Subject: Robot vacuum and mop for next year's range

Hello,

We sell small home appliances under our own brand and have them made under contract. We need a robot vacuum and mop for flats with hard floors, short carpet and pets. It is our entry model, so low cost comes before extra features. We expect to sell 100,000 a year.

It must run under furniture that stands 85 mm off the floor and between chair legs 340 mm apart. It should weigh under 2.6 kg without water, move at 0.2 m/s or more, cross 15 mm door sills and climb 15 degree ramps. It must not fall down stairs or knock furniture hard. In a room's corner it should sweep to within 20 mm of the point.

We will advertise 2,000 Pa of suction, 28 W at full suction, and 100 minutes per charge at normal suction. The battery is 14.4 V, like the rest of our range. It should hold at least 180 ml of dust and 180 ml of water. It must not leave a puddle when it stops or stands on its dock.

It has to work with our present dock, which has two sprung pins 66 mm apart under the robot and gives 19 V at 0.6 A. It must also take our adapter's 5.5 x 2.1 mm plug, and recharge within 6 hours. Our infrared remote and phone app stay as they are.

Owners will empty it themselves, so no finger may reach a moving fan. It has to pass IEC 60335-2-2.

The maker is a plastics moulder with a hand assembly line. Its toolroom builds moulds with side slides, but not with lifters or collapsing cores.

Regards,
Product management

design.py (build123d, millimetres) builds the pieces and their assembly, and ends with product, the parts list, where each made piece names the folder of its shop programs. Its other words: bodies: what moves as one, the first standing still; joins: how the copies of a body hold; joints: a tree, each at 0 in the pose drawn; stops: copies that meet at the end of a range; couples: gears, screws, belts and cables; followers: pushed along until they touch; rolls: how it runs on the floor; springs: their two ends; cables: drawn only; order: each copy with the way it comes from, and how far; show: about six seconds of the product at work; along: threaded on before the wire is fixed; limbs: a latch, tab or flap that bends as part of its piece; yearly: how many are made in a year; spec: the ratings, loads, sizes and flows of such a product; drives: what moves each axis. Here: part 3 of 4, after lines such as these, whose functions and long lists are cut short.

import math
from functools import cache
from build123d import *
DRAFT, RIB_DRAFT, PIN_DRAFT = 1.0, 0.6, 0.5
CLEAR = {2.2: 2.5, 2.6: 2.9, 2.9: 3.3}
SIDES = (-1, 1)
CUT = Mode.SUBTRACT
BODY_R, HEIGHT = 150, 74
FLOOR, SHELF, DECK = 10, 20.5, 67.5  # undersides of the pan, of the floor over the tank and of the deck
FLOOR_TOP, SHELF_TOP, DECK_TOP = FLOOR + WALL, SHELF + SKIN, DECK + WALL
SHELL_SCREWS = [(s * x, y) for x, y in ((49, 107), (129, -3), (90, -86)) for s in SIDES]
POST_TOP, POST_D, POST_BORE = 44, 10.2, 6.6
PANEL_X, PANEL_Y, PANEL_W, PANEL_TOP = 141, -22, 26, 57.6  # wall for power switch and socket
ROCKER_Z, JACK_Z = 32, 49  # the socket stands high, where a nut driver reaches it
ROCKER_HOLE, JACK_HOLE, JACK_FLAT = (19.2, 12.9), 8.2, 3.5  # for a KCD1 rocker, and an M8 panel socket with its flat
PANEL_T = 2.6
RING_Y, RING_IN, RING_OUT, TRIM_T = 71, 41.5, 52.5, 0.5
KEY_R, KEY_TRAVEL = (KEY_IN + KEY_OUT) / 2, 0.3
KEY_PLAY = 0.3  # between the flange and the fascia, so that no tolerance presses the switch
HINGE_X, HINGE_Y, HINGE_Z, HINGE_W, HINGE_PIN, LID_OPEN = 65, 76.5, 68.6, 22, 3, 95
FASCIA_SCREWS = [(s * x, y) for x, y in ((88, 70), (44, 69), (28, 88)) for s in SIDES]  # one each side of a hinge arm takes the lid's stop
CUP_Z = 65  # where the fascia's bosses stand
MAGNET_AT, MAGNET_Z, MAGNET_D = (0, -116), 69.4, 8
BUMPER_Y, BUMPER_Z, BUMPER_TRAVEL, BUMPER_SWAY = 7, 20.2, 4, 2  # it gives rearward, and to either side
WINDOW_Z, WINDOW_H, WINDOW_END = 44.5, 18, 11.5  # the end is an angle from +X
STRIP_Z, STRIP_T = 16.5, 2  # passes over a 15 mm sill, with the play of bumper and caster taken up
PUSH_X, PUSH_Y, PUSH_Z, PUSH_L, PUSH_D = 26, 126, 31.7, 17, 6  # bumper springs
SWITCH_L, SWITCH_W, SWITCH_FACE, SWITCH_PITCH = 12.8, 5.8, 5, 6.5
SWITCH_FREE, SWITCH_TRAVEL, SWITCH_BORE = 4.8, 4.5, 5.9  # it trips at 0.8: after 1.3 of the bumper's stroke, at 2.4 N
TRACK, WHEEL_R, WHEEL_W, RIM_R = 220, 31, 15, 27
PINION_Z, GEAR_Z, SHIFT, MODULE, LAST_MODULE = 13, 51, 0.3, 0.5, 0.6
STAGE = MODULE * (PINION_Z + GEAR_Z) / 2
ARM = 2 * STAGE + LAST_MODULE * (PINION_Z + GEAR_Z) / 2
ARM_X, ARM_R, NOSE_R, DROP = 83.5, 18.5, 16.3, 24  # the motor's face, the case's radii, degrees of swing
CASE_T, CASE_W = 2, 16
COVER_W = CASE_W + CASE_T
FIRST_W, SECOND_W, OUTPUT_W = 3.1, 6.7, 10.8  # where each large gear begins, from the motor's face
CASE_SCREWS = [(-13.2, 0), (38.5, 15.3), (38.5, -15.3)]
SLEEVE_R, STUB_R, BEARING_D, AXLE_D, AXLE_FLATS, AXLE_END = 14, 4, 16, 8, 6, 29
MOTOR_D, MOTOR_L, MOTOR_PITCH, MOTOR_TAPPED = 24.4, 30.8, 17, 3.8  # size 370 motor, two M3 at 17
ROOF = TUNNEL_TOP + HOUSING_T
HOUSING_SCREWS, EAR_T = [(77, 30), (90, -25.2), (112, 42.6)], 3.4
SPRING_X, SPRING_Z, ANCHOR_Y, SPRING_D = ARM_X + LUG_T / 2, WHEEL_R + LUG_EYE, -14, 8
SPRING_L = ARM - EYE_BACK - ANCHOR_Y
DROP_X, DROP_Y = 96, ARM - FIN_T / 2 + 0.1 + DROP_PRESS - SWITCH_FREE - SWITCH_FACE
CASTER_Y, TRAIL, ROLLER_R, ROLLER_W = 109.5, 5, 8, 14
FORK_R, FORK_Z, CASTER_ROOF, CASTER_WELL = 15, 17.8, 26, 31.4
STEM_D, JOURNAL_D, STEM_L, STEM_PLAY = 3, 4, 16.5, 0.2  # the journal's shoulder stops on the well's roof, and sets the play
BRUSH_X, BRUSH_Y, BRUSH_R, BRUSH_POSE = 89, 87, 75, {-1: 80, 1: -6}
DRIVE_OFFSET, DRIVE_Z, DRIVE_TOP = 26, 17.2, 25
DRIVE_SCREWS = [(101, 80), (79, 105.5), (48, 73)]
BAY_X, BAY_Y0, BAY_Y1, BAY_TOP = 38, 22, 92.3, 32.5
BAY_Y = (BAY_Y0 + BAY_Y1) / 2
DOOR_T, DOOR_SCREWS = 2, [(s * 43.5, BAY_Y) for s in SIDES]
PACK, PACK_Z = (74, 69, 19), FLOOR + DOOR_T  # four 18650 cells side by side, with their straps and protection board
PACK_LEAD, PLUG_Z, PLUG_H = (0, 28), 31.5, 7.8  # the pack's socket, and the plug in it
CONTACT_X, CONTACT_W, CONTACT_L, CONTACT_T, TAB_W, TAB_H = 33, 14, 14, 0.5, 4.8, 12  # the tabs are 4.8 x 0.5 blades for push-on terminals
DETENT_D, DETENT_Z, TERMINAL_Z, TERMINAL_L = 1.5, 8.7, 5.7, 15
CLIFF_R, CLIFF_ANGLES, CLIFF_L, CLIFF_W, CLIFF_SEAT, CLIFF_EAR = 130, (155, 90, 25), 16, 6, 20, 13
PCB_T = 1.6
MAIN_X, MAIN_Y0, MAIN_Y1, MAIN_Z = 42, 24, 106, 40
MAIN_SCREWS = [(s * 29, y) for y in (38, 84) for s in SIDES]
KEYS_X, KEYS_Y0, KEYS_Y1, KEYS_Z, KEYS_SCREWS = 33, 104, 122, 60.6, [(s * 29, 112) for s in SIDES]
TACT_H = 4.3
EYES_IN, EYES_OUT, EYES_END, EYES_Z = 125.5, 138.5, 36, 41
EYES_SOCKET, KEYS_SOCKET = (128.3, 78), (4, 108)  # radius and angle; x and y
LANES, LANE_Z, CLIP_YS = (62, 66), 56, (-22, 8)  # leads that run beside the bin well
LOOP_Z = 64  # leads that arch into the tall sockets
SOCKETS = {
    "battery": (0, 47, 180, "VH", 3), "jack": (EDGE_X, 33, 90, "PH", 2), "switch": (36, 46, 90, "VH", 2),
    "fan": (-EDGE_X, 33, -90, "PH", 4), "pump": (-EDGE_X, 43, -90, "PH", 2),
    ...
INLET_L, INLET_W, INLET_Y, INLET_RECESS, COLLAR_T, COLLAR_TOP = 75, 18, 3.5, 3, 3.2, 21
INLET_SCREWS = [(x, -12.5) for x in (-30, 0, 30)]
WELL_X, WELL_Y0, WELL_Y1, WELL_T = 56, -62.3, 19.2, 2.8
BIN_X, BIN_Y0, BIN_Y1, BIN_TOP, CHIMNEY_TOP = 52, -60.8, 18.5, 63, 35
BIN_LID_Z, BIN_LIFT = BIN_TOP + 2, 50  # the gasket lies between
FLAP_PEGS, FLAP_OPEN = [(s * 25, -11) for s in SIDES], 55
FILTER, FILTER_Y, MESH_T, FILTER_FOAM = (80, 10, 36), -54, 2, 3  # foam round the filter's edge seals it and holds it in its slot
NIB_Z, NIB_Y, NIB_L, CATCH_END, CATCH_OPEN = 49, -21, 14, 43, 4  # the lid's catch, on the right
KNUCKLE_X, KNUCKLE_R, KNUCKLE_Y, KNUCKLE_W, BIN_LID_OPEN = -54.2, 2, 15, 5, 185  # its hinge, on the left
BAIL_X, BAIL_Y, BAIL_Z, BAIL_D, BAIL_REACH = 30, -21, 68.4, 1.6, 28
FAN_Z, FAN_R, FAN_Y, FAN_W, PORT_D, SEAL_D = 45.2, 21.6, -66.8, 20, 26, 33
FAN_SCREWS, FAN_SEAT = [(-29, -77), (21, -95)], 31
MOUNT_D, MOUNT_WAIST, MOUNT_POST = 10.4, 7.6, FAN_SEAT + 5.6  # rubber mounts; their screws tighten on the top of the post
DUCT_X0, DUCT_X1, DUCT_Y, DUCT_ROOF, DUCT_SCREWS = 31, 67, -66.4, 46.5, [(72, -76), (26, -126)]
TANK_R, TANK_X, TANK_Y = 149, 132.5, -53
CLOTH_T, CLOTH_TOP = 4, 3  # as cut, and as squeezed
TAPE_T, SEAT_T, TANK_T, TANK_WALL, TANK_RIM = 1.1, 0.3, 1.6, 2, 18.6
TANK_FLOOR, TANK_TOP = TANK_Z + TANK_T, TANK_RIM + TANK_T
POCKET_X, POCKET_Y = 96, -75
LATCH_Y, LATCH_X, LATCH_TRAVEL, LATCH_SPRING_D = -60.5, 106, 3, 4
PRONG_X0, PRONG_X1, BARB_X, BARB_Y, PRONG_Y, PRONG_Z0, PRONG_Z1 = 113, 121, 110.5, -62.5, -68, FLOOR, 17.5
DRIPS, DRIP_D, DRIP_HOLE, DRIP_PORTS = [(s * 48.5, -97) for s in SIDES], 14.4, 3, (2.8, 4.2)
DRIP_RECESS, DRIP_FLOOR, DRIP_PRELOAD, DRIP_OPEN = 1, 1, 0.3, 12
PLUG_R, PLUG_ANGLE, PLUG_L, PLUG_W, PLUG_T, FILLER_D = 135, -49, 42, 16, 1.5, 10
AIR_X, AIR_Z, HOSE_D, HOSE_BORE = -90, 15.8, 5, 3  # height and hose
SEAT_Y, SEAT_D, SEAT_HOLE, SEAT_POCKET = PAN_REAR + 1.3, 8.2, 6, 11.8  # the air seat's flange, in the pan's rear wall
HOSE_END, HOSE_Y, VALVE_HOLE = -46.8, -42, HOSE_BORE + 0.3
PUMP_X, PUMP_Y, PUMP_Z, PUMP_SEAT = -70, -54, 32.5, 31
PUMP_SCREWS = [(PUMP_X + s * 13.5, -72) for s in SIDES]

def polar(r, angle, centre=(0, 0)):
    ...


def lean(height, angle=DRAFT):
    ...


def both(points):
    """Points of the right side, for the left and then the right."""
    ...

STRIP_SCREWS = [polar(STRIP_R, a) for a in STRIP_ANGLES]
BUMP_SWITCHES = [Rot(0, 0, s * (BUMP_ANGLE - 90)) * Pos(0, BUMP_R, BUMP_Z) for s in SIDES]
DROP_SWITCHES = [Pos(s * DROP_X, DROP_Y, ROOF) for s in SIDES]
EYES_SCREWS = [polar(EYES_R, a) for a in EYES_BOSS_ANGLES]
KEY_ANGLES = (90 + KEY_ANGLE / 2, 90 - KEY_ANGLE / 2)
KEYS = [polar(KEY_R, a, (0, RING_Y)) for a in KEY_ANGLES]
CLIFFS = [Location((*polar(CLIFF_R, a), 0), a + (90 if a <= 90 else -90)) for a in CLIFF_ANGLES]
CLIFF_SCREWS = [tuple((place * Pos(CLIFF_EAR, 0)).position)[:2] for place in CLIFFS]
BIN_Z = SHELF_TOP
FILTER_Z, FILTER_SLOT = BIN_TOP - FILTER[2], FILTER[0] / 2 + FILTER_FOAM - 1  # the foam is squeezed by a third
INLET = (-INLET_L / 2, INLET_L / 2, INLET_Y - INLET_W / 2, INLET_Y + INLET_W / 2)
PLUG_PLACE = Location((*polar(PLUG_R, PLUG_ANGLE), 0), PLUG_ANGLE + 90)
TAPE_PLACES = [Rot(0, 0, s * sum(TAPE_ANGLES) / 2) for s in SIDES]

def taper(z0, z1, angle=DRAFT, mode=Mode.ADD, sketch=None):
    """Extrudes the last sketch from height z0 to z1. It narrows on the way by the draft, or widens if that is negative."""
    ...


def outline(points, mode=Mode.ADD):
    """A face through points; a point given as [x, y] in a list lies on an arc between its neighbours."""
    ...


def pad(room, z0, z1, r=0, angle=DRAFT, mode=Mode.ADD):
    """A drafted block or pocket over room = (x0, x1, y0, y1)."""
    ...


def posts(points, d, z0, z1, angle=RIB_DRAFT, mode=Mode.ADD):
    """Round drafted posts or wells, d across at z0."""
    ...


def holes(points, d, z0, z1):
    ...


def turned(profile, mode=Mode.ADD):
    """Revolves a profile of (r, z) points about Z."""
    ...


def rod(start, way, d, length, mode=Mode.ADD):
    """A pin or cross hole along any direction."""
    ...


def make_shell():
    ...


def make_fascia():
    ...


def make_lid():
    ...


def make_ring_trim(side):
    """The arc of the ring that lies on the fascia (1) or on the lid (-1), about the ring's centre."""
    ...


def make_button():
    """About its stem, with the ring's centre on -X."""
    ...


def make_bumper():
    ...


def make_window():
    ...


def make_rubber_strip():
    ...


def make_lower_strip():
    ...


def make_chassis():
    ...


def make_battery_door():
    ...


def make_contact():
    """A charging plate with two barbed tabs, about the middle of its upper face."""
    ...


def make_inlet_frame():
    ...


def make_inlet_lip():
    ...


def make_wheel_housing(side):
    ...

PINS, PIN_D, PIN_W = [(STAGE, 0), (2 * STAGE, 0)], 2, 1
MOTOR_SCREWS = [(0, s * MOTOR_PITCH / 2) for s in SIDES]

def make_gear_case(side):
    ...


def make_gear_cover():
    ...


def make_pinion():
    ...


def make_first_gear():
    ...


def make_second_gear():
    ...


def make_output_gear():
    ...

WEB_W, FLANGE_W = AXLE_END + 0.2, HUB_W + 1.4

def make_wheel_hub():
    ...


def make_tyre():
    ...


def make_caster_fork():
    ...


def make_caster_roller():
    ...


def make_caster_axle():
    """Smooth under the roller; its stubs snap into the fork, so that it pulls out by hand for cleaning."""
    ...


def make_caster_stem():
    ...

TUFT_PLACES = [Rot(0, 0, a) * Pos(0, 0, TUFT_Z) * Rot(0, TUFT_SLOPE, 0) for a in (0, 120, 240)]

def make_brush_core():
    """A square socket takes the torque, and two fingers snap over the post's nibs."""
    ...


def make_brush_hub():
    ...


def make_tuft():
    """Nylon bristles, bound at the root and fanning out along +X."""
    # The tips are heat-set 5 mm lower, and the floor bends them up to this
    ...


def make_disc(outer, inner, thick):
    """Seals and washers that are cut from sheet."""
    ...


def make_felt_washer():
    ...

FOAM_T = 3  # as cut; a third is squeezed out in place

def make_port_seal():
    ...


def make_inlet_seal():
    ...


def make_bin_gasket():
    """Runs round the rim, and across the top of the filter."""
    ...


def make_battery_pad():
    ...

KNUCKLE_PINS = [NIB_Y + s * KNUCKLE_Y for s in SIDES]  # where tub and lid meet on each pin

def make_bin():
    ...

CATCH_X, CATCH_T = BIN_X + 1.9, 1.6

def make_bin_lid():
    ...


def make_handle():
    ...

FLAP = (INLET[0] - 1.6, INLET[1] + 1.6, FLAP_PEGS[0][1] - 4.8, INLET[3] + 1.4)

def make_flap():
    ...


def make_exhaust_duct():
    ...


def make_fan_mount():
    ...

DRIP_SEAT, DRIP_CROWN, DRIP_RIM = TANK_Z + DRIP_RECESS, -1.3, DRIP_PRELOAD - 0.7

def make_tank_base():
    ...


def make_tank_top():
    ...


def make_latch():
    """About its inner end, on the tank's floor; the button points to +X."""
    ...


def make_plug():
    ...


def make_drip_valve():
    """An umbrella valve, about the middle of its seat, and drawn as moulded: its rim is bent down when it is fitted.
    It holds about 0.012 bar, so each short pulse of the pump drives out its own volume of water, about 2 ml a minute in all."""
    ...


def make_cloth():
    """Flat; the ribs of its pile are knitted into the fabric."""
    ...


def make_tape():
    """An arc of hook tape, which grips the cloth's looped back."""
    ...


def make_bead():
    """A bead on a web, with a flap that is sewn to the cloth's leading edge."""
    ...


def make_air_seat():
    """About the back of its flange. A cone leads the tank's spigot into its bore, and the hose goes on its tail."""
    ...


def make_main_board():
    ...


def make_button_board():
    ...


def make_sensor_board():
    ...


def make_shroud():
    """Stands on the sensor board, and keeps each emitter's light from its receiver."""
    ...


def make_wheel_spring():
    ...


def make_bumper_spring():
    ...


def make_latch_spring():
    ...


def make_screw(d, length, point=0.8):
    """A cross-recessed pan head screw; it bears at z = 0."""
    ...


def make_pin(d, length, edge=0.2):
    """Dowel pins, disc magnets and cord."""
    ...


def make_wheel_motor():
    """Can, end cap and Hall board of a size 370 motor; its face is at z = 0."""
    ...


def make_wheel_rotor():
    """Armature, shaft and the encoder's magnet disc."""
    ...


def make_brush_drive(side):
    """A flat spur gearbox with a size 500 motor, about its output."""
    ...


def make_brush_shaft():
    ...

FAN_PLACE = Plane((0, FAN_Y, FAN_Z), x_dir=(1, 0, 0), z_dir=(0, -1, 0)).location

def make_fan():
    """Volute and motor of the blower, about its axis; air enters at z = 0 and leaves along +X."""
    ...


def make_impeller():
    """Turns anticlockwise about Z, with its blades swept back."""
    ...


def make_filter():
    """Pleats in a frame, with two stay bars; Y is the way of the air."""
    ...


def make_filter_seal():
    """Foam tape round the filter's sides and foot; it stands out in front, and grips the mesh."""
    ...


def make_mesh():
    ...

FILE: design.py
@cache
def make_pack():
    wide, long, high = PACK
    with BuildPart() as pack:
        with BuildSketch(Plane.XZ):
            with Locations((0, high / 2)):
                with GridLocations((wide - high) / 3, 1, 4, 1):
                    Circle(high / 2)
                Rectangle(wide - high, high - 2)
        extrude(amount=long / 2, both=True)
        x, y = PACK_LEAD[0], PACK_LEAD[1] - BAY_Y  # three-way socket
        pad((x - 5, x + 5, y - 3.6, y + 3.6), high - 1, high + 6, angle=0)
        pad((x - 4.1, x + 4.1, y - 2.8, y + 2.8), PLUG_Z - PACK_Z, high + 6, angle=0, mode=CUT)
    return pack.part


@cache
def make_battery_plug():
    with BuildPart() as plug:
        pad((-4.12, 4.12, -2.82, 2.82), 0, PLUG_H, angle=0)
        pad((-4.9, 4.9, -2.82, 3.4), PLUG_H - 0.8, PLUG_H, angle=0)
        pad((-3.3, 3.3, -2.1, 2.1), 0, PLUG_H, angle=0, mode=CUT)  # one room for the three crimped terminals
    return plug.part


@cache
def make_terminal():
    """An insulated push-on receptacle, about its mouth, with the barrel that is crimped on the lead."""
    deep = TAB_H - TERMINAL_Z + 0.3
    with BuildPart() as terminal:
        pad((-3.2, 3.2, -1.4, 1.4), 0, deep + 1, 0.8, 0)
        posts([(0, 0)], 2.8, deep + 1, TERMINAL_L, 0)
        pad((-TAB_W / 2, TAB_W / 2, 0.02 - CONTACT_T / 2, CONTACT_T / 2 - 0.02), 0, deep, angle=0, mode=CUT)
    return terminal.part


@cache
def make_microswitch():
    """About the middle of its two holes; the plunger points to +Y."""
    with BuildPart() as switch:
        pad((-SWITCH_L / 2, SWITCH_L / 2, -1.5, SWITCH_FACE), 0, SWITCH_W, angle=0)
        holes([(s * SWITCH_PITCH / 2, 0) for s in SIDES], 2, 0, SWITCH_W)
        rod((0, SWITCH_FACE, SWITCH_W / 2), (0, -1, 0), 2.1, SWITCH_BORE, CUT)
        for x in (-5.1, 0, 5.1):
            pad((x - 0.2, x + 0.2, -4.5, -1.5), 2.4, 3.4, angle=0)
    return switch.part


@cache
def make_plunger():
    with BuildPart() as plunger:
        rod((0, SWITCH_FACE + SWITCH_FREE, SWITCH_W / 2), (0, -1, 0), 2, SWITCH_BORE + SWITCH_FREE - SWITCH_TRAVEL)
    return plunger.part


@cache
def make_tact_switch():
    with BuildPart() as switch:
        pad((-3, 3, -3, 3), 0, TACT_H - 0.8, angle=0)
        pad((-1.8, 1.8, -1.8, 1.8), 1.2, TACT_H, 0.8, 0, CUT)
    return switch.part


@cache
def make_tact_stem():
    with BuildPart() as stem:
        pad((-1.75, 1.75, -1.75, 1.75), 0, TACT_H - 1.2 - KEY_TRAVEL, 0.8, 0)
    return stem.part


@cache
def make_cliff_sensor():
    with BuildPart() as sensor:
        pad((-CLIFF_L / 2, CLIFF_L / 2, -CLIFF_W / 2, CLIFF_W / 2), 13, CLIFF_SEAT, angle=0)
        pad((-CLIFF_L / 2 - 1.5, CLIFF_EAR + 2.6, -CLIFF_W / 2, CLIFF_W / 2), CLIFF_SEAT, CLIFF_SEAT + 1.6, 2, 0)
        pad((-4, 4, -2, 2), CLIFF_SEAT + 1.6, CLIFF_SEAT + 5, angle=0)
        holes([(CLIFF_EAR, 0)], CLEAR[2.2], CLIFF_SEAT, CLIFF_SEAT + 1.6)
        holes([(s * 4, 0) for s in SIDES], 4, 13, 15)
    return sensor.part


@cache
def make_rocker():
    with BuildPart() as rocker:
        pad((-9.5, 9.5, -6.35, 6.35), -11, 0, angle=0)
        pad((-10.5, 10.5, -7.5, 7.5), 0, 2, 1, 0)
        for s in SIDES:
            pad((s * 3.1, s * 3.9, -2.4, 2.4), -17, -11, angle=0)
            pad((s * 8, s * 9.5, -2.5, 2.5), -9, -0.5, angle=0, mode=CUT)
            with BuildSketch(Plane.XZ):  # spring wings, which catch behind the panel
                outline([(s * 8.7, -9.5), (s * 9.5, -9.5), (s * 10.1, 0.15 - PANEL_T), (s * 9.3, 0.15 - PANEL_T)])
            extrude(amount=2, both=True)
        with BuildSketch(Plane.XZ):
            outline([(-8.3, 2), (8.3, 2), (8.3, 5.1), (0, 3.1), (-8.3, 3.1)])
        extrude(amount=5, both=True)
    return rocker.part


@cache
def make_socket():
    with BuildPart() as socket:
        turned([(0, -13), (3.25, -13), (3.25, -8), (4, -8), (4, 0), (5, 0), (5, 2), (2.85, 2), (2.85, -7.5), (1, -7.5), (1, 0), (0, 0)])
        pad((-4, 4, JACK_FLAT, 5), -8, 0, angle=0, mode=CUT)
    return socket.part


@cache
def make_socket_nut():
    with BuildPart() as nut:
        with BuildSketch():
            RegularPolygon(6.5, 6, major_radius=False)
            Circle(4, mode=CUT)
        extrude(amount=4)
        turned([(0, 0), (6.5, 0), (7.6, 0.7), (7.6, 3.3), (6.5, 4), (0, 4)], Mode.INTERSECT)
    return nut.part

@cache
def make_pump():
    """About its nozzle's root; the nozzle points to +Y."""
    with BuildPart() as pump:
        rod((0, 0, 0), (0, -1, 0), 18, 16)
        rod((0, -16, 0), (0, -1, 0), 15.5, 22)
        rod((0, 0, 0), (0, 1, 0), HOSE_BORE + 0.2, 6)
        rod((0, -4, 0), (0, 1, 0), 1.6, 10, CUT)
        ears = [(x - PUMP_X, y - PUMP_Y) for x, y in PUMP_SCREWS]
        with BuildSketch():
            SlotCenterPoint((0, ears[0][1]), ears[1], 7)
        taper(PUMP_SEAT - PUMP_Z, PUMP_SEAT + 2 - PUMP_Z, 0)
        holes(ears, CLEAR[2.6], -3, 3)
    return pump.part


@cache
def make_hose():
    start, end = Vector(PUMP_X, PUMP_Y + 0.5, PUMP_Z), Vector(AIR_X, HOSE_END, AIR_Z)
    a, b = Vector(start.X, HOSE_Y, start.Z), Vector(end.X, HOSE_Y, end.Z)
    with BuildPart() as hose:
        with BuildLine():
            Line(start, a)
            ThreePointArc(a, (a + b) / 2 + Vector(0, (a - b).length / 2, 0), b)
            Line(b, end)
        with BuildSketch(Plane(start, z_dir=(0, 1, 0))):
            Circle(HOSE_D / 2)
            Circle(HOSE_BORE / 2, mode=CUT)
        sweep()
    return hose.part


@cache
def make_air_valve():
    """A check valve inside the tank, whose spigot (+Z) plugs into the air seat."""
    with BuildPart() as valve:
        turned([(0.8, 6.5), (1.3, 6.5), (1.6, 5.5), (1.6, 0), (2.6, 0), (2.6, -9), (1.6, -9), (1.6, -15), (0.8, -15)])
    return valve.part


# Places
def flipped(x, y, z):
    """For a screw that is driven from below."""
    return Pos(x, y, z) * Rot(180, 0, 0)


def along(origin, way, x_dir=None):
    return Plane(origin=origin, x_dir=x_dir, z_dir=way).location


ARMS = [along((s * ARM_X, ARM, WHEEL_R), (s, 0, 0), (0, -1, 0)) for s in SIDES]
AXLES = [arm * Pos(ARM, 0, 0) for arm in ARMS]
BRUSHES = [Pos(s * BRUSH_X, BRUSH_Y, 0) * Rot(0, 0, BRUSH_POSE[s]) for s in SIDES]
TERMINALS = [(s * CONTACT_X, CASTER_Y + (CONTACT_L - CONTACT_T) / 2) for s in SIDES]
LATCHES = [Pos(s * LATCH_X, LATCH_Y, TANK_FLOOR + 0.05) * Rot(0, 0, 90 - 90 * s) for s in SIDES]
LATCH_SPRING_Z, KEYS_TOP = TANK_FLOOR + LATCH_SPRING_D / 2 + 0.1, KEYS_Z + PCB_T
WELL_LEAN = lean(FAN_Z - FLOOR_TOP + 0.5, RIB_DRAFT)

if __name__ == "__main__":
    assembly = Compound(children=[
        Pos() * make_chassis(),  # Chassis-1
        Pos() * make_shell(),  # Shell-1
        Pos() * make_fascia(),  # Fascia-1
        Pos() * make_lid(),  # Lid-1
        Pos(0, RING_Y, HEIGHT - TRIM_T) * make_ring_trim(1),  # Front ring trim-1
        Pos(0, RING_Y, HEIGHT - TRIM_T) * make_ring_trim(-1),  # Rear ring trim-1
        *[Pos(*at, 0) * Rot(0, 0, a) * make_button() for at, a in zip(KEYS, KEY_ANGLES)],  # Button
        *[Pos(*MAGNET_AT, z) * make_pin(MAGNET_D, 2, 0.15) for z in (MAGNET_Z - 2.2, MAGNET_Z)],  # Catch magnet
        *[flipped(*at, CUP_Z - 2) * make_screw(2.6, 8) for at in FASCIA_SCREWS],  # Fascia screw
        *[flipped(*at, POST_TOP - 2) * make_screw(2.9, 9.5) for at in SHELL_SCREWS],  # Shell screw
        Pos() * make_bumper(),  # Bumper-1
        Pos() * make_window(),  # Window-1
        Pos() * make_rubber_strip(),  # Rubber strip-1
        Pos() * make_lower_strip(),  # Lower strip-1
        *[flipped(*at, BUMPER_Z - STRIP_T) * make_screw(2.2, 8) for at in STRIP_SCREWS],  # Strip screw
        *[along((s * PUSH_X, PUSH_Y, PUSH_Z), (0, 1, 0)) * make_bumper_spring() for s in SIDES],  # Bumper spring
        *[place * make_microswitch() for place in BUMP_SWITCHES + DROP_SWITCHES],  # Microswitch
        *[place * make_plunger() for place in BUMP_SWITCHES + DROP_SWITCHES],  # Switch plunger
        *[place * Pos(s * SWITCH_PITCH / 2, 0, SWITCH_W) * make_screw(2, 10) for s, place in zip(2 * SIDES, BUMP_SWITCHES + DROP_SWITCHES)],  # Switch screw
        Pos() * make_wheel_housing(-1),  # Left wheel housing-1
        Pos() * make_wheel_housing(1),  # Right wheel housing-1
        *[Pos(*at, WHEEL_R + EAR_T) * make_screw(2.6, 8) for at in both(HOUSING_SCREWS)],  # Housing screw
        ARMS[0] * make_gear_case(-1),  # Left gear case-1
        ARMS[1] * make_gear_case(1),  # Right gear case-1
        *[arm * make_gear_cover() for arm in ARMS],  # Gear cover
        *[arm * Pos(*at, COVER_W) * make_screw(2.2, 8) for arm in ARMS for at in CASE_SCREWS],  # Case screw
        *[arm * make_wheel_motor() for arm in ARMS],  # Wheel motor
        *[arm * make_wheel_rotor() for arm in ARMS],  # Wheel rotor
        *[arm * Pos(*at, CASE_T) * make_screw(3, 5, 0.12) for arm in ARMS for at in MOTOR_SCREWS],  # Motor screw
        *[arm * Pos(*at, PIN_W) * make_pin(PIN_D, 16) for arm in ARMS for at in PINS],  # Gear pin
        *[arm * Pos(0, 0, CASE_T + 0.5) * make_pinion() for arm in ARMS],  # Pinion
        *[arm * Pos(*PINS[0], FIRST_W) * make_first_gear() for arm in ARMS],  # First gear
        *[arm * Pos(*PINS[1], SECOND_W) * make_second_gear() for arm in ARMS],  # Second gear
        *[axle * make_output_gear() for axle in AXLES],  # Output gear
        *[axle * Pos(0, 0, CASE_W) * make_disc(BEARING_D, 10.7, 5) for axle in AXLES],  # Bearing outer ring
        *[axle * Pos(0, 0, CASE_W) * make_disc(10.6, AXLE_D, 5) for axle in AXLES],  # Bearing inner ring
        *[axle * make_wheel_hub() for axle in AXLES],  # Wheel hub
        *[axle * make_tyre() for axle in AXLES],  # Tyre
        *[axle * Pos(0, 0, WEB_W + 2) * make_screw(2.9, 9.5) for axle in AXLES],  # Wheel screw
        *[along((s * SPRING_X, ANCHOR_Y, SPRING_Z), (0, 1, 0), (1, 0, 0)) * make_wheel_spring() for s in SIDES],  # Wheel spring
        Pos(0, CASTER_Y, 0) * make_caster_fork(),  # Caster fork-1
        Pos(0, CASTER_Y, FORK_Z - STEM_PLAY) * make_caster_stem(),  # Caster stem-1
        along((0, CASTER_Y - TRAIL, ROLLER_R), (1, 0, 0)) * make_caster_roller(),  # Caster roller-1
        along((0, CASTER_Y - TRAIL, ROLLER_R), (1, 0, 0)) * make_caster_axle(),  # Caster axle-1
        Pos(-BRUSH_X, BRUSH_Y, 0) * make_brush_drive(-1),  # Left brush drive-1
        Pos(BRUSH_X, BRUSH_Y, 0) * make_brush_drive(1),  # Right brush drive-1
        BRUSHES[0] * make_brush_shaft(),  # Left brush shaft-1
        BRUSHES[1] * make_brush_shaft(),  # Right brush shaft-1
        *[Pos(*at, DRIVE_TOP) * make_screw(2.6, 8) for at in both(DRIVE_SCREWS)],  # Drive screw
        *[brush * Pos(0, 0, FLOOR - 1) * make_felt_washer() for brush in BRUSHES],  # Felt washer
        *[brush * make_brush_core() for brush in BRUSHES],  # Brush core
        *[brush * make_brush_hub() for brush in BRUSHES],  # Brush hub
        *[brush * place * make_tuft() for brush in BRUSHES for place in TUFT_PLACES],  # Bristle tuft
        Pos(0, BAY_Y, PACK_Z) * make_pack(),  # Battery pack-1
        Pos(*PACK_LEAD, PLUG_Z) * make_battery_plug(),  # Battery plug-1
        Pos(0, BAY_Y + 3, BAY_TOP - 2) * make_battery_pad(),  # Battery pad-1
        Pos() * make_battery_door(),  # Battery door-1
        *[flipped(*at, FLOOR) * make_screw(2.6, 8) for at in DOOR_SCREWS],  # Door screw
        *[Pos(s * CONTACT_X, CASTER_Y, FLOOR) * make_contact() for s in SIDES],  # Charge contact
        *[Pos(*at, FLOOR + TERMINAL_Z) * make_terminal() for at in TERMINALS],  # Contact terminal
        along((PANEL_X, PANEL_Y, ROCKER_Z), (1, 0, 0), (0, 1, 0)) * make_rocker(),  # Power switch-1
        along((PANEL_X, PANEL_Y, JACK_Z), (1, 0, 0), (0, 1, 0)) * make_socket(),  # Charging socket-1
        along((PANEL_X - PANEL_T, PANEL_Y, JACK_Z), (-1, 0, 0), (0, 1, 0)) * make_socket_nut(),  # Socket nut-1
        *[place * make_cliff_sensor() for place in CLIFFS],  # Cliff sensor
        *[Pos(*at, CLIFF_SEAT + 1.6) * make_screw(2.2, 6.5) for at in CLIFF_SCREWS],  # Cliff screw
        Pos(0, 0, MAIN_Z) * make_main_board(),  # Main board-1
        Pos(0, 0, KEYS_Z) * make_button_board(),  # Button board-1
        Pos(0, 0, EYES_Z) * make_sensor_board(),  # Sensor board-1
        Pos() * make_shroud(),  # Sensor shroud-1
        *[Pos(*at, MAIN_Z + PCB_T) * make_screw(2.6, 7) for at in MAIN_SCREWS],  # Main board screw
        *[flipped(*at, KEYS_Z) * make_screw(2.6, 7) for at in KEYS_SCREWS],  # Button board screw
        *[flipped(*at, EYES_Z) * make_screw(2.6, 18) for at in EYES_SCREWS],  # Sensor board screw
        *[Pos(*at, KEYS_TOP) * make_tact_switch() for at in KEYS],  # Tact switch
        *[Pos(*at, KEYS_TOP + 1.2 + KEY_TRAVEL) * make_tact_stem() for at in KEYS],  # Tact stem
        Pos() * make_inlet_frame(),  # Inlet frame-1
        Pos() * make_inlet_lip(),  # Inlet lip-1
        *[flipped(*at, FLOOR) * make_screw(2.6, 9) for at in INLET_SCREWS],  # Inlet screw
        Pos(0, 0, COLLAR_TOP) * make_inlet_seal(),  # Inlet seal-1
        Pos(0, WELL_Y0 - WELL_LEAN, FAN_Z) * Rot(RIB_DRAFT - 90, 0, 0) * make_port_seal(),  # Port seal-1
        Pos(0, WELL_Y0 - WELL_T + WELL_LEAN, FAN_Z) * Rot(90 - RIB_DRAFT, 0, 0) * make_port_seal(),  # Port seal-2
        Pos() * make_bin(),  # Bin-1
        Pos() * make_bin_lid(),  # Bin lid-1
        *[along((KNUCKLE_X, y - KNUCKLE_W, BIN_LID_Z), (0, 1, 0)) * make_pin(PIN_D, 2 * KNUCKLE_W) for y in KNUCKLE_PINS],  # Bin pin
        Pos(0, 0, BIN_LID_Z - FOAM_T) * make_bin_gasket(),  # Bin gasket-1
        Pos(0, BAIL_Y, BAIL_Z) * make_handle(),  # Bin handle-1
        Pos(0, 0, CHIMNEY_TOP) * make_flap(),  # Bin flap-1
        Pos(0, FILTER_Y, FILTER_Z) * make_filter(),  # Pleated filter-1
        Pos(0, FILTER_Y, FILTER_Z) * make_filter_seal(),  # Filter seal-1
        Pos(0, FILTER_Y + FILTER[1], FILTER_Z) * make_mesh(),  # Mesh filter-1
        FAN_PLACE * make_fan(),  # Fan-1
        FAN_PLACE * make_impeller(),  # Impeller-1
        *[Pos(*at, FAN_SEAT) * make_fan_mount() for at in FAN_SCREWS],  # Fan mount
        *[Pos(*at, MOUNT_POST) * make_disc(9, 3.2, 0.8) for at in FAN_SCREWS],  # Fan washer
        *[Pos(*at, MOUNT_POST + 0.8) * make_screw(2.6, 8) for at in FAN_SCREWS],  # Fan screw
        Pos() * make_exhaust_duct(),  # Exhaust duct-1
        *[Pos(*at, DUCT_ROOF + 2) * make_screw(2.6, 8) for at in DUCT_SCREWS],  # Duct screw
        Pos(PUMP_X, PUMP_Y, PUMP_Z) * make_pump(),  # Air pump-1
        *[Pos(*at, PUMP_SEAT + 2) * make_screw(2.6, 8) for at in PUMP_SCREWS],  # Pump screw
        Pos() * make_hose(),  # Air hose-1
        along((AIR_X, SEAT_Y, AIR_Z), (0, 1, 0)) * make_air_seat(),  # Air seat-1
        Pos() * make_tank_base(),  # Tank base-1
        Pos() * make_tank_top(),  # Tank top-1
        *[place * make_latch() for place in LATCHES],  # Tank latch
        *[along((s * LATCH_X, LATCH_Y, LATCH_SPRING_Z), (-s, 0, 0)) * make_latch_spring() for s in SIDES],  # Latch spring
        Pos(0, 0, TANK_TOP - PLUG_T) * PLUG_PLACE * make_plug(),  # Filler plug-1
        *[Pos(*at, DRIP_SEAT) * make_drip_valve() for at in DRIPS],  # Drip valve
        along((AIR_X, TANK_Y - TANK_WALL, AIR_Z), (0, 1, 0)) * make_air_valve(),  # Air valve-1
        *[Pos(0, 0, CLOTH_TOP) * place * make_tape() for place in TAPE_PLACES],  # Hook tape
        Pos() * make_cloth(),  # Mop cloth-1
        Pos() * make_bead(),  # Cloth bead-1
    ])


# The product
UP, DOWN, FRONT, REAR, RIGHT = [0, 0, 1], [0, 0, -1], [0, 1, 0], [0, -1, 0], [1, 0, 0]
HANDS = [(-1, 1, "left"), (1, 2, "right")]  # side, number of its copies, name
BLACK, GREY, WHITE, TANK_BLUE, RING = "#141416 plastic", "#56575a plastic", "white plastic", "#8fa3b8 plastic", "#34353a anodised"


def made(name, material, finish, **more):
    return {name: {"folder": name.lower().replace(" ", "_"), "material": material, "finish": finish, **more}}


def unit(name, finish, grams, material="steel", **more):
    return {"bought": name, "finish": finish, "material": material, "grams": grams, **more}


def copies(name, count, block=1):
    """The block-th run of count copies."""
    return [f"{name}-{(block - 1) * count + k + 1}" for k in range(count)]


def put(names, way, travel=30, **more):
    return {"put": [names] if isinstance(names, str) else names, "from": way, "travel": travel, **more}


def hinge(name, on, moves, at, axis, **more):
    return {"name": name, "type": "hinge", "on": on, "moves": moves, "at": list(at), "axis": axis, **more}


def slide(name, on, moves, at, axis, span, **more):
    return {"name": name, "type": "slide", "on": on, "moves": moves, "at": list(at), "axis": axis, "range": span, **more}


MOTOR = "DC motor size 370, 12 V 4800 rpm 2.5 mNm 0.19 A, stalled 17 mNm 1.06 A, with knurled shaft and Hall encoder"
FAN = "brushless motor with centrifugal blower, 14.4 V 15 W, 2000 Pa, with driver, speed input and tachometer"
MICROSWITCH, TACT = "detector microswitch 12.8 x 5.8, long plunger with 4.5 mm stroke, 0.3 N, 0.1 A", "tact switch 6 x 6 x 4.3, 1.6 N"
HEPA = "pleated HEPA filter 80 x 36 x 10 with foam edge seal"
BRUSH_DRIVE = "side brush gear motor 12 V 1.5 W, spur gearbox 40:1, 150 rpm, {} hand"
SCREWS = {"2.6x8": ("Fascia", "Housing", "Drive", "Door", "Fan", "Duct", "Pump"), "2.9x9.5": ("Shell", "Wheel"), "2.2x8": ("Strip", "Case"),
          "2x10": ("Switch",), "2.2x6.5": ("Cliff",), "2.6x7": ("Main board", "Button board"), "2.6x9": ("Inlet",), "2.6x18": ("Sensor board",)}

pieces = {
    **made("Chassis", "ABS", BLACK), **made("Shell", "ABS", BLACK), **made("Fascia", "ABS", GREY), **made("Lid", "ABS", GREY),
    **made("Front ring trim", "aluminium 5052-H32", RING), **made("Rear ring trim", "aluminium 5052-H32", RING),
    **made("Button", "PC", BLACK), **made("Bumper", "ABS", "#202123 plastic"), **made("Window", "PC", "#060608 plastic"),
    **made("Rubber strip", "TPE", "black rubber"), **made("Lower strip", "ABS", BLACK),
    **made("Left wheel housing", "ABS", BLACK), **made("Right wheel housing", "ABS", BLACK),
    **made("Left gear case", "acetal (POM)", BLACK), **made("Right gear case", "acetal (POM)", BLACK), **made("Gear cover", "acetal (POM)", BLACK),
    **made("Pinion", "acetal (POM)", WHITE), **made("First gear", "PA6", WHITE), **made("Second gear", "acetal (POM)", WHITE), **made("Output gear", "PA6", WHITE),
    **made("Wheel hub", "ABS", BLACK), **made("Tyre", "rubber NR", "#4a4a4a rubber"),  # soft, about 45 Shore A
    **made("Wheel spring", "spring steel", "steel"), **made("Bumper spring", "stainless steel 304", "steel"), **made("Latch spring", "stainless steel 304", "steel"),
    **made("Caster fork", "acetal (POM)", BLACK), **made("Caster roller", "PA6", WHITE), **made("Caster stem", "cold-heading steel C10C", "zinc steel"),
    **made("Caster axle", "cold-heading steel C10C", "zinc steel"),
    **made("Brush core", "acetal (POM)", BLACK), **made("Brush hub", "TPE", "black rubber"), **made("Felt washer", "felt", "grey felt"),
    **made("Battery door", "ABS", BLACK), **made("Battery pad", "foam", "black foam"), **made("Charge contact", "brass C260", "nickel"),
    **made("Main board", "FR4", "black"), **made("Button board", "FR4", "green"), **made("Sensor board", "FR4", "green"), **made("Sensor shroud", "ABS", BLACK),
    **made("Inlet frame", "ABS", BLACK), **made("Inlet lip", "rubber NR", "black rubber"), **made("Inlet seal", "foam", "black foam"), **made("Port seal", "foam", "black foam"),
    **made("Bin", "ABS", "clear"), **made("Bin lid", "ABS", "clear"), **made("Bin handle", "stainless spring steel 301", "stainless steel"), **made("Bin flap", "silicone", "grey rubber"),
    **made("Bin gasket", "foam", "black foam"), **made("Fan mount", "rubber EPDM", "black rubber"), **made("Exhaust duct", "ABS", "grey plastic"),
    **made("Tank base", "ABS", TANK_BLUE), **made("Tank top", "ABS", TANK_BLUE), **made("Tank latch", "acetal (POM)", "#303236 plastic"),
    **made("Filler plug", "silicone", "#e0e0e0 rubber"), **made("Drip valve", "silicone", "#505458 rubber"), **made("Mop cloth", "fabric", "#9aa0a0 fabric"),
    **made("Air seat", "TPU", "black rubber"),
    **{f"{use} screw": {"bought": f"TAPPING {size}"} for size, uses in SCREWS.items() for use in uses},
    "Motor screw": {"bought": "ISO7045 M3x5"},  # with a locking patch
    "Gear pin": {"bought": "ISO2338 2x16"}, "Catch magnet": {"bought": "MAGNET 8x2"},
    "Bin pin": unit("half-length grooved pin ISO 8745 2 x 10, stainless A1", "stainless steel", 0.25, "stainless steel 304"),  # its grooves are not drawn
    "Contact terminal": unit("insulated push-on terminal 4.8 x 0.5, crimped", "red plastic", 0.5, "brass C260"), "Fan washer": unit("large washer ISO 7093, 3.2 x 9 x 0.8", "zinc steel", 0.35),
    "Bearing outer ring": {"bought": "BEARING 688"}, "Bearing inner ring": {"bought": "BEARING 688"},
    "Wheel motor": unit(MOTOR, "zinc steel", 38, threads=[{"male": False, "d": 3, "pitch": 0.5, "from": [x, y, 0], "to": [x, y, -MOTOR_TAPPED]} for x, y in MOTOR_SCREWS]),
    "Wheel rotor": unit(MOTOR, "steel", 20),
    **{f"{hand} brush drive": unit(BRUSH_DRIVE.format(hand.lower()), "#c9c9c4 plastic", 68, "ABS") for hand in ("Left", "Right")},
    **{f"{hand} brush shaft": unit(BRUSH_DRIVE.format(hand.lower()), WHITE, 3, "acetal (POM)") for hand in ("Left", "Right")},
    "Bristle tuft": unit("nylon bristle tuft, 0.2 mm filaments, 64 mm", BLACK, 0.4, "PA6"),
    "Fan": unit(FAN, "#9aa0aa plastic", 105, "ABS"), "Impeller": unit(FAN, BLACK, 25, "PA6-GF30"),
    "Pleated filter": unit(HEPA, WHITE, 10, "PP"), "Filter seal": unit(HEPA, "black foam", 0.4, "foam"),
    "Mesh filter": unit("nylon mesh pre-filter in a frame, 80 x 36", "grey plastic", 3, "PP"),
    "Battery pack": unit("lithium-ion pack, four 18650 cells, 14.4 V 2500 mAh, with protection board and thermistor", "blue plastic", 200, "PVC"),
    "Battery plug": unit("polarised plug, 3 ways at 2.5 mm, 5 A", WHITE, 0.3, "PA6"),
    "Microswitch": unit(MICROSWITCH, BLACK, 0.6, "PA6"), "Switch plunger": unit(MICROSWITCH, WHITE, 0.05, "acetal (POM)"),
    "Tact switch": unit(TACT, "steel", 0.2, "PA6"), "Tact stem": unit(TACT, BLACK, 0.05, "PA6"),
    "Cliff sensor": unit("reflective infrared cliff sensor module, 3.3 V 20 mA", BLACK, 2, "PC"),
    "Power switch": {"bought": "SWITCH rocker"}, "Charging socket": {"bought": "JACK 5.5x2.1"}, "Socket nut": {"bought": "ISO4035 M8x1"},
    "Air pump": unit("miniature diaphragm air pump 12 V 1.2 W", "#c9c9c4 plastic", 22, "ABS"),  # draws from inside the body; its intake slit is not drawn
    "Air hose": unit("silicone hose 5 x 3", "white rubber", 0.8, "silicone", tube=HOSE_D), "Air valve": unit("duckbill check valve with 3 mm spigots", BLACK, 0.4, "ABS"),
    "Hook tape": unit("self-adhesive hook tape, die-cut arc", "#45494e fabric", 0.8, "fabric"), "Cloth bead": unit("keder profile, 3 mm bead with a sewing flap", "grey plastic", 5.5, "PVC"),
}

bodies = {
    "frame": ["Chassis-1"],
    "lid": ["Lid-1", "Rear ring trim-1", "Catch magnet-2"],
    "bumper": ["Bumper-1", "Window-1", "Rubber strip-1", "Lower strip-1", *copies("Strip screw", 5)],
    "caster": ["Caster fork-1", "Caster axle-1"], "roller": ["Caster roller-1"], "impeller": ["Impeller-1"],
    "bin": ["Bin-1", "Bin flap-1", "Pleated filter-1", "Filter seal-1", "Mesh filter-1", *copies("Bin pin", 2)],
    "bin lid": ["Bin lid-1", "Bin gasket-1"], "handle": ["Bin handle-1"],
    "tank": ["Tank base-1", "Tank top-1", "Filler plug-1", "Air valve-1", "Mop cloth-1", "Cloth bead-1", *copies("Drip valve", 2), *copies("Hook tape", 2), *copies("Latch spring", 2)],
}
joins = [
    ["Front ring trim-1", "Fascia-1", "glue"], ["Rear ring trim-1", "Lid-1", "glue"], ["Catch magnet-1", "Shell-1", "glue"], ["Catch magnet-2", "Lid-1", "glue"],
    ["Window-1", "Bumper-1", "glue"], ["Rubber strip-1", "Bumper-1", "glue"],
    ["Caster stem-1", "Chassis-1", "press"],  # by a knurl, which is not drawn
    ["Caster axle-1", "Caster fork-1", "snap"], ["Power switch-1", "Chassis-1", "snap"], ["Battery plug-1", "Battery pack-1", "press"],
    *[[foam, "Chassis-1", "glue"] for foam in ("Battery pad-1", "Inlet seal-1", "Port seal-1", "Port seal-2")],
    ["Bin gasket-1", "Bin lid-1", "glue"], ["Bin flap-1", "Bin-1", "press"],
    ["Air seat-1", "Chassis-1", "snap"], ["Air hose-1", "Air pump-1", "press"], ["Air hose-1", "Air seat-1", "press"],
    ["Tank top-1", "Tank base-1", "weld"],  # ultrasonic
    ["Filler plug-1", "Tank top-1", "press"], ["Air valve-1", "Tank base-1", "glue"], ["Cloth bead-1", "Mop cloth-1", "sew"],
]
joints = [
    hinge("lid", "frame", "lid", (0, HINGE_Y, HINGE_Z), [-1, 0, 0], range=[0, LID_OPEN], holds_by="hand"),  # magnets keep it shut, and its weight keeps it open
    slide("bumper", "frame", "bumper", (0, BODY_R, WINDOW_Z), REAR, [0, BUMPER_TRAVEL]),  # it also gives sideways and yaws, so that the nearer switch trips first
    hinge("caster swivel", "frame", "caster", (0, CASTER_Y, FORK_Z), UP),
    hinge("caster roller", "caster", "roller", (0, CASTER_Y - TRAIL, ROLLER_R), [-1, 0, 0]),
    hinge("fan", "frame", "impeller", (0, FAN_Y - FAN_W / 2, FAN_Z), REAR),
    slide("bin", "frame", "bin", (0, BAIL_Y, BIN_Z), UP, [0, BIN_LIFT], comes_out=True, holds_by="hand", after={"lid": LID_OPEN}),
    hinge("bin lid", "bin", "bin lid", (KNUCKLE_X, NIB_Y, BIN_LID_Z), REAR, range=[0, BIN_LID_OPEN], holds_by="hand",  # once its catch is bent out
          after={"lid": LID_OPEN, "bin": BIN_LIFT, "bin catch": CATCH_OPEN}),
    hinge("bin handle", "bin lid", "handle", (0, BAIL_Y, BAIL_Z), [-1, 0, 0], range=[0, 180], after={"lid": LID_OPEN}),
    slide("tank", "frame", "tank", (0, TANK_Y, PRONG_Z0), REAR, [0, 100], comes_out=True, after={"left latch": LATCH_TRAVEL, "right latch": LATCH_TRAVEL}),
]
stops = [
    {"joint": "lid", "at": 0, "between": ["Lid-1", "Shell-1"]}, {"joint": "lid", "at": LID_OPEN, "between": ["Lid-1", "Fascia-1"]},
    *[{"joint": "bumper", "at": at, "between": ["Lower strip-1", "Chassis-1"]} for at in (0, BUMPER_TRAVEL)],
    *[{"joint": "bin handle", "at": at, "between": ["Bin handle-1", "Bin lid-1"]} for at in (0, 180)],
    *[{"joint": "bin lid", "at": at, "between": [part, "Bin-1"]} for at, part in ((0, "Bin gasket-1"), (BIN_LID_OPEN, "Bin lid-1"))],
    {"joint": "bin", "at": 0, "between": ["Bin-1", "Chassis-1"]}, {"joint": "tank", "at": 0, "between": ["Tank base-1", "Chassis-1"]},
]
limbs = [
    {"name": "flap", "of": "Bin flap-1", "box": [[FLAP[0] - 1, INLET[2] - 1.5, -1], [FLAP[1] + 1, FLAP[3] + 1, 2]], "at": [0, INLET[2] - 1.5, CHIMNEY_TOP + 1], "axis": RIGHT, "range": [0, FLAP_OPEN]},
    {"name": "bin catch", "of": "Bin lid-1", "box": [[BIN_X + 0.1, NIB_Y - NIB_L, CATCH_END - 1], [WELL_X, NIB_Y + NIB_L, BIN_LID_Z - 0.1]],
     "at": [CATCH_X + CATCH_T / 2, NIB_Y, BIN_LID_Z], "axis": REAR, "range": [0, CATCH_OPEN], "after": {"lid": LID_OPEN, "bin": BIN_LIFT}},
]
couples, followers, springs, arm_steps = [], [], [], []
drives = [{"joint": "fan", "by": ["Fan-1", "Impeller-1"], "rated": 0.004, "peak": 0.007, "speed": 27000 * 6}]

for s, n, hand in HANDS:
    Hand, out, inward = hand.title(), [s, 0, 0], [-s, 0, 0]
    case, housing = f"{Hand} gear case-1", f"{Hand} wheel housing-1"
    bodies |= {
        f"{hand} arm": [case, f"Gear cover-{n}", f"Wheel motor-{n}", f"Bearing outer ring-{n}", *copies("Case screw", 3, n), *copies("Motor screw", 2, n), *copies("Gear pin", 2, n)],
        f"{hand} rotor": [f"Wheel rotor-{n}", f"Pinion-{n}"], f"{hand} first gear": [f"First gear-{n}"], f"{hand} second gear": [f"Second gear-{n}"],
        f"{hand} wheel": [f"{part}-{n}" for part in ("Output gear", "Bearing inner ring", "Wheel hub", "Tyre", "Wheel screw")],
        f"{hand} brush": [f"{Hand} brush shaft-1", f"Brush core-{n}", f"Brush hub-{n}", *copies("Bristle tuft", 3, n)],
        f"{hand} button": [f"Button-{n}", f"Tact stem-{n}"], f"{hand} latch": [f"Tank latch-{n}"],
        f"{hand} bump plunger": [f"Switch plunger-{n}"], f"{hand} drop plunger": [f"Switch plunger-{n + 2}"],
    }
    joins += [
        [f"Pinion-{n}", f"Wheel rotor-{n}", "press"],  # on a knurl, which is not drawn
        *[[pin, case, "press"] for pin in copies("Gear pin", 2, n)],  # both ends lie in blind holes, so the pins can't work out
        [f"Bearing outer ring-{n}", f"Gear cover-{n}", "press"], [f"Tyre-{n}", f"Wheel hub-{n}", "press"],
        [f"Tact switch-{n}", "Button board-1", "solder"],
        [f"Brush core-{n}", f"{Hand} brush shaft-1", "snap"], *[[f"Brush hub-{n}", part, "overmould"] for part in (f"Brush core-{n}", *copies("Bristle tuft", 3, n))],
        [f"Felt washer-{n}", "Chassis-1", "glue"], [f"Charge contact-{n}", "Chassis-1", "snap"], [f"Contact terminal-{n}", f"Charge contact-{n}", "press"],
        [f"Bin pin-{n}", "Bin-1", "press"], [f"Drip valve-{n}", "Tank base-1", "press"], [f"Hook tape-{n}", "Tank base-1", "glue"],
        [f"Hook tape-{n}", "Mop cloth-1", "sew"],  # by hooks in loops, which peel apart
    ]
    limbs += [{"name": f"{hand} drip valve", "of": f"Drip valve-{n}", "box": [[DRIP_PORTS[0], -DRIP_D, -2], [DRIP_D, DRIP_D, DRIP_PRELOAD + 0.1]],
               "at": [DRIPS[n - 1][0] + DRIP_PORTS[0], DRIPS[n - 1][1], DRIP_SEAT - 0.7], "axis": FRONT, "range": [0, DRIP_OPEN]}]
    bump = BUMP_SWITCHES[n - 1] * Pos(0, 0, SWITCH_W / 2)
    joints += [
        hinge(f"{hand} suspension", "frame", f"{hand} arm", (s * (ARM_X + CASE_W / 2), ARM, WHEEL_R), RIGHT, range=[0, DROP], lifted=True),
        hinge(f"{hand} wheel", f"{hand} arm", f"{hand} wheel", (s * TRACK / 2, 0, WHEEL_R), [-1, 0, 0]),
        *[hinge(f"{hand} {part}", f"{hand} arm", f"{hand} {part}", (s * (ARM_X + w), ARM - k * STAGE, WHEEL_R), [-1, 0, 0])
          for k, (part, w) in enumerate((("rotor", 0), ("first gear", FIRST_W), ("second gear", SECOND_W)))],
        hinge(f"{hand} brush", "frame", f"{hand} brush", (s * BRUSH_X, BRUSH_Y, FLOOR), [0, 0, s]),
        # The cap only rests on the switch's stem, and alone has the upward play
        slide(f"{hand} button", "frame", f"{hand} button", (*KEYS[n - 1], HEIGHT), DOWN, [-KEY_PLAY, KEY_TRAVEL], holds_by=[f"Tact switch-{n}", f"Tact stem-{n}"]),
        slide(f"{hand} latch", "tank", f"{hand} latch", (s * LATCH_X, LATCH_Y, LATCH_SPRING_Z), inward, [0, LATCH_TRAVEL]),
        slide(f"{hand} bump switch", "frame", f"{hand} bump plunger", bump.position, list(-bump.y_axis.direction), [0, SWITCH_TRAVEL]),
        slide(f"{hand} drop switch", "frame", f"{hand} drop plunger", (s * DROP_X, DROP_Y, ROOF + SWITCH_W / 2), REAR, [0, SWITCH_TRAVEL]),
    ]
    stops += [
        *[{"joint": f"{hand} suspension", "at": at, "between": [part, housing]} for at, part in ((0, f"Gear cover-{n}"), (DROP, case))],
        *[{"joint": f"{hand} latch", "at": at, "between": [f"Tank latch-{n}", "Tank base-1"]} for at in (0, LATCH_TRAVEL)],
        {"joint": f"{hand} button", "at": -KEY_PLAY, "between": [f"Button-{n}", "Fascia-1"]},
        {"joint": f"{hand} button", "at": KEY_TRAVEL, "between": [f"Tact stem-{n}", f"Tact switch-{n}"]},
    ]
    train = [("wheel", "Output gear"), ("second gear", "Second gear"), ("first gear", "First gear"), ("rotor", "Pinion")]
    couples += [{"follows": f"{hand} {fast}", "drive": f"{hand} {slow}", "ratio": -GEAR_Z / PINION_Z, "between": [f"{small}-{n}", f"{large}-{n}"]}
                for (slow, large), (fast, small) in zip(train, train[1:])]
    followers += [{"joint": f"{hand} bump switch", "between": [f"Switch plunger-{n}", "Bumper-1"], "toward": -1},
                  {"joint": f"{hand} drop switch", "between": [f"Switch plunger-{n + 2}", case], "toward": -1}]
    springs += [
        {"copy": f"Wheel spring-{n}", "from": ["frame", [s * SPRING_X, ANCHOR_Y, SPRING_Z]], "to": [f"{hand} arm", [s * SPRING_X, ANCHOR_Y + SPRING_L, SPRING_Z]]},
        {"copy": f"Bumper spring-{n}", "from": ["frame", [s * PUSH_X, PUSH_Y, PUSH_Z]], "to": ["bumper", [s * PUSH_X, PUSH_Y + PUSH_L, PUSH_Z]]},
        {"copy": f"Latch spring-{n}", "from": ["tank", [s * (POCKET_X + TANK_WALL), LATCH_Y, LATCH_SPRING_Z]], "to": [f"{hand} latch", [s * LATCH_X, LATCH_Y, LATCH_SPRING_Z]]},
    ]
    # 2.5 mN m at 4800 rpm through 60:1 at 73% gives 0.11 N m at 80 rpm; at the bridge's limit of 0.77 A it gives over 0.45 N m.
    drives += [{"joint": f"{hand} wheel", "by": [f"Wheel motor-{n}", f"Wheel rotor-{n}"], "rated": 0.11, "peak": 0.45, "speed": 80 * 6},
               {"joint": f"{hand} brush", "by": [f"{Hand} brush drive-1", f"{Hand} brush shaft-1"], "rated": 0.03, "peak": 0.1, "speed": 150 * 6}]
    arm_steps += [
        {"group": f"{hand} cover", "steps": [{"put": [f"Gear cover-{n}"]}, put([f"Bearing outer ring-{n}", f"Bearing inner ring-{n}"], inward)]},
        {"group": f"{hand} wheel", "steps": [{"put": [f"Wheel hub-{n}"]}, put(f"Tyre-{n}", out)]},
        {"group": f"{hand} arm", "steps": [
            {"put": [case]}, put([f"Wheel motor-{n}", f"Wheel rotor-{n}"], inward), put(copies("Motor screw", 2, n), out), put(copies("Gear pin", 2, n), out),
            *[put(f"{part}-{n}", out) for part in ("Pinion", "First gear", "Second gear", "Output gear")],
            put(f"@{hand} cover", out), put(copies("Case screw", 3, n), out), put(f"@{hand} wheel", out), put(f"Wheel screw-{n}", out)]},
        # Core and tufts lie in the mould and the hub is shot round them
        {"group": f"{hand} brush", "steps": [{"put": [f"Brush core-{n}"]}, put(f"Brush hub-{n}", DOWN),
                                             *[put(tuft, list((BRUSHES[n - 1] * place).x_axis.direction)) for tuft, place in zip(copies("Bristle tuft", 3, n), TUFT_PLACES)]]},
    ]

order = [
    *arm_steps,
    # The switches are soldered in one pass with the board's other parts
    {"group": "button board", "steps": [{"put": ["Button board-1"]}, *[put([f"Tact switch-{n}", f"Tact stem-{n}"], UP) for n in (1, 2)]]},
    {"group": "fascia", "steps": [{"put": ["Fascia-1"]}, put("Front ring trim-1", UP), put(copies("Button", 2), DOWN)]},
    {"group": "lid", "steps": [{"put": ["Lid-1"]}, put("Rear ring trim-1", UP), put("Catch magnet-2", DOWN)]},
    {"group": "top", "steps": [
        {"put": ["Shell-1"]}, put("Catch magnet-1", UP), put("@lid", UP), put("@fascia", UP), put(copies("Fascia screw", 6), DOWN),
        put("@button board", DOWN, 60), put(copies("Button board screw", 2), DOWN), put("Sensor shroud-1", DOWN), put("Sensor board-1", DOWN), put(copies("Sensor board screw", 3), DOWN)]},
    {"group": "bumper", "steps": [{"put": ["Bumper-1"]}, put("Window-1", FRONT, 140), put("Rubber strip-1", FRONT, 140)]},
    {"group": "fan", "steps": [{"put": ["Fan-1", "Impeller-1"]}, put(copies("Fan mount", 2), DOWN)]},
    {"group": "bin lid", "steps": [{"put": ["Bin lid-1"]}, put("Bin gasket-1", DOWN), {"put": ["Bin handle-1"], "in_place": "opened"}]},
    {"group": "filter", "steps": [put(["Pleated filter-1", "Filter seal-1"], UP), put("Mesh filter-1", FRONT)]},
    {"group": "bin", "steps": [{"put": ["Bin-1"]}, put("Bin flap-1", UP, 40), put("@filter", UP, 45),
                               put("@bin lid", UP, turn={"at": [KNUCKLE_X, NIB_Y, BIN_LID_Z], "axis": REAR, "angle": 90}), put("Bin pin-1", REAR, 45), put("Bin pin-2", FRONT, 45)]},
    {"group": "roller", "steps": [{"put": ["Caster roller-1"]}, put("Caster axle-1", RIGHT)]},
    {"group": "battery", "steps": [{"put": ["Battery pack-1"]}, put("Battery plug-1", UP)]},  # the plug hangs out of the bay on its lead
    {"group": "cloth", "steps": [{"put": ["Mop cloth-1"]}, put("Cloth bead-1", UP)]},
    {"group": "tank", "steps": [
        {"put": ["Tank base-1"]}, put(copies("Drip valve", 2), DOWN), {"put": ["Air valve-1"], "path": [[0, -8, 0], [0, 0, 20]]}, put(copies("Tank latch", 2), UP),
        put(copies("Latch spring", 2), UP), put("Tank top-1", UP), put("Filler plug-1", UP), put(copies("Hook tape", 2), DOWN), put("@cloth", RIGHT, 270)]},
    {"group": "robot", "steps": [
        {"put": ["Chassis-1"]},
        put(copies("Charge contact", 2), DOWN), put(copies("Contact terminal", 2), UP), put(copies("Felt washer", 2), DOWN), put("Battery pad-1", DOWN),
        put("Caster fork-1", DOWN), put("Caster stem-1", DOWN, 40), put("@roller", DOWN), put("Air seat-1", REAR),
        put("Inlet lip-1", DOWN), put("Inlet frame-1", DOWN), put(copies("Inlet screw", 3), DOWN), put("Inlet seal-1", UP, 60),
        {"put": ["Port seal-1"], "path": [[0, 6, 0], [0, 0, 50]]}, put("Port seal-2", REAR, 30),
        put(copies("Cliff sensor", 3), UP), put(copies("Cliff screw", 3), UP),
        put("Charging socket-1", RIGHT), put("Socket nut-1", [-1, 0, 0]), put("Power switch-1", RIGHT),
        put(["@left arm", "@right arm"], UP, 70), put(["Left wheel housing-1", "Right wheel housing-1"], UP, 45), put(copies("Housing screw", 6), UP, 45),
        *[put([f"Microswitch-{n}", f"Switch plunger-{n}"], UP) for n in (1, 2, 3, 4)], put(copies("Switch screw", 4), UP),
        {"put": copies("Wheel spring", 2), "in_place": "opened"},  # hooked into the eye, and stretched onto the pin
        *[put([f"{hand} brush drive-1", f"{hand} brush shaft-1"], UP, 50) for hand in ("Left", "Right")], put(copies("Drive screw", 6), UP, 45),
        put("@fan", UP, 50), put(copies("Fan washer", 2), UP, 45), put(copies("Fan screw", 2), UP, 45),
        put("Exhaust duct-1", UP, 45), put(copies("Duct screw", 2), UP),
        put("Air pump-1", UP, 45), put(copies("Pump screw", 2), UP, 45), {"put": ["Air hose-1"], "path": [[0, 6.5, 0], [0, 0, 55]]},
        put("Main board-1", UP), put(copies("Main board screw", 4), UP),
        put("@bin", UP, 60), put("@top", UP, 60), put(copies("Shell screw", 6), DOWN, 50),
        put(copies("Bumper spring", 2), FRONT), put("@bumper", FRONT, 150), put("Lower strip-1", DOWN), put(copies("Strip screw", 5), DOWN),
        put("@battery", DOWN, 35), put("Battery door-1", DOWN), put(copies("Door screw", 2), DOWN),
        put(["@left brush", "@right brush"], DOWN)]},
    {"put": ["@tank"]},
    put("@robot", FRONT, 110, aside={f"Tank latch-{n}": [-s * LATCH_TRAVEL, 0, 0] for s, n, _ in HANDS}),
]


def lead(socket, d, colours, *corners, body="frame"):
    """Wires side by side from a device over the corners, and straight down into their socket on the main board. The last corner is only a height."""
    x, y = SOCKETS[socket][:2]
    colours = colours.split()
    spread = 0.6 * d * (len(colours) > 1)
    points = [Vector(p) for p in (*corners[:-1], (x, y, corners[-1]), (x, y, MAIN_Z + PCB_T))]
    ways = [(b - a).normalized() for a, b in zip(points, points[1:])]
    across = Plane(points[0], z_dir=ways[0]).x_dir
    stations = [(points[0], ways[0], across)]
    for corner, before, after in zip(points[1:], ways, ways[1:]):
        angle = before.get_angle(after)
        tangent, turned_across = lean(3.3 * d + spread, angle / 2), across.rotate(Axis((0, 0, 0), before.cross(after)), angle)
        stations += [(corner - before * tangent, before, across), (corner + after * tangent, after, turned_across)]
        across = turned_across
    stations.append((points[-1], ways[-1], across))
    beside = lambda at, way, side, k: at + spread * side.rotate(Axis((0, 0, 0), way), 360 * k / len(colours))
    return [{"d": d, "finish": f"{colour} plastic",
             "through": [[body if n == 0 else "frame", [round(v, 2) for v in beside(*station, k)], [round(v, 3) for v in station[1]]] for n, station in enumerate(stations)]}
            for k, colour in enumerate(colours)]


def rise(x, y, z, top):
    return (x, y, z), (x, y, top)


def beside_well(side, lane, y, to):
    return (side * LANES[lane], y, LANE_Z), (side * LANES[lane], SOCKETS[to][1], LANE_Z), LANE_Z


# Rails
#   VBAT   battery pack, 14.4 V (11.5 to 16.8), 5 A; through the 4 A fuse F1 and the power switch it becomes VM
#   VM     14.4 V, 1.9 A in use and 3.1 A with both wheels stalled: bridges, fan, brushes and pump. The power switch cuts them all.
#   +3V3   step-down converter U2 from VM, 2 A (0.4 A used): controller U1, radio U7, gyro U6, sensor and button boards
#   SENSORS  +3V3 through Q6: cliff sensors and encoders. Asleep, U1 turns them and the radio off.
#   VIN    adapter or dock, 19 V 0.6 A, through D1 or D2 to the charger U5 with Q1 and L2: 0.55 A and 16.8 V into VBAT, with or without U1
# Loads and inputs                  driver or input                                   lead
#   wheel motors, 0.19 A             DRV8870 bridges U3 and U4, limited to 0.77 A      left and right wheel, 6 cores
#   wheel encoders                   U1 timer inputs                                   in the same leads
#   brush motors, 0.13 A             Q2 and Q3 with shunts                             left and right brush, 2 cores
#   fan, 1.05 A                      its own driver on VM; speed and tachometer at U1  fan, 4 cores
#   air pump, 0.1 A                  Q4                                                pump, 2 cores
#   drop and bump switches           U1 inputs with pull-ups                           left and right drop and bump, 2 cores
#   cliff sensors                    U1 analogue inputs                                left, front and right cliff, 3 cores
#   wall, dock and remote sensors    sensor board, to U1                               eyes, 10 cores
#   buttons and their lights         button board, to U1                               keys, 6 cores
#   dock or adapter present          VIN, at a U1 analogue input                       left and right contact, 1 core; jack, 2 cores
#   pack thermistor                  U5 temperature input                              battery, 3 cores
cables = [
    # The battery's lead has a loop, so that the pack comes out of its bay to be unplugged; so have the two leads to the shell.
    *lead("battery", 1.8, "red black white", *rise(*PACK_LEAD, PLUG_Z, LOOP_Z), (-24, 33, LOOP_Z), (-24, SOCKETS["battery"][1], LOOP_Z), LOOP_Z),
    *lead("eyes", 1.4, "red black white", *rise(*polar(*EYES_SOCKET), EYES_Z + PCB_T, LANE_Z), (26, 60, LANE_Z), (14, 60, LANE_Z), LANE_Z),
    *lead("keys", 1, "red black white", *[(KEYS_SOCKET[0], y, KEYS_TOP + 1.8) for y in (KEYS_Y0 + 1, 98)], (-8, 86, 58), (-8, 56, 58), (KEYS_SOCKET[0], 56, 58), 58),
    *lead("switch", 1.3, "red red", (PANEL_X - 15, PANEL_Y - 2.4, ROCKER_Z), (PANEL_X - 15, -43, ROCKER_Z), *beside_well(1, 1, -43, "switch")[:2], LOOP_Z),
    *lead("jack", 1.2, "red black", (PANEL_X - 11, PANEL_Y - 3, JACK_Z), (PANEL_X - 11, -47, JACK_Z), *beside_well(1, 0, -47, "jack")),
    *lead("fan", 1.2, "red black blue", (-14, -96, FAN_Z), (-LANES[0], -96, FAN_Z), *beside_well(-1, 0, -60, "fan")),
    *lead("pump", 1.1, "red black", *rise(-LANES[1], -88, PUMP_Z + 6.5, LANE_Z), *beside_well(-1, 1, 0, "pump")[1:]),
    *lead("front cliff", 1, "red black yellow", *rise(0, CLIFF_R, CLIFF_SEAT + 5, 34), *rise(3, 116, 34, 54), 54),
]
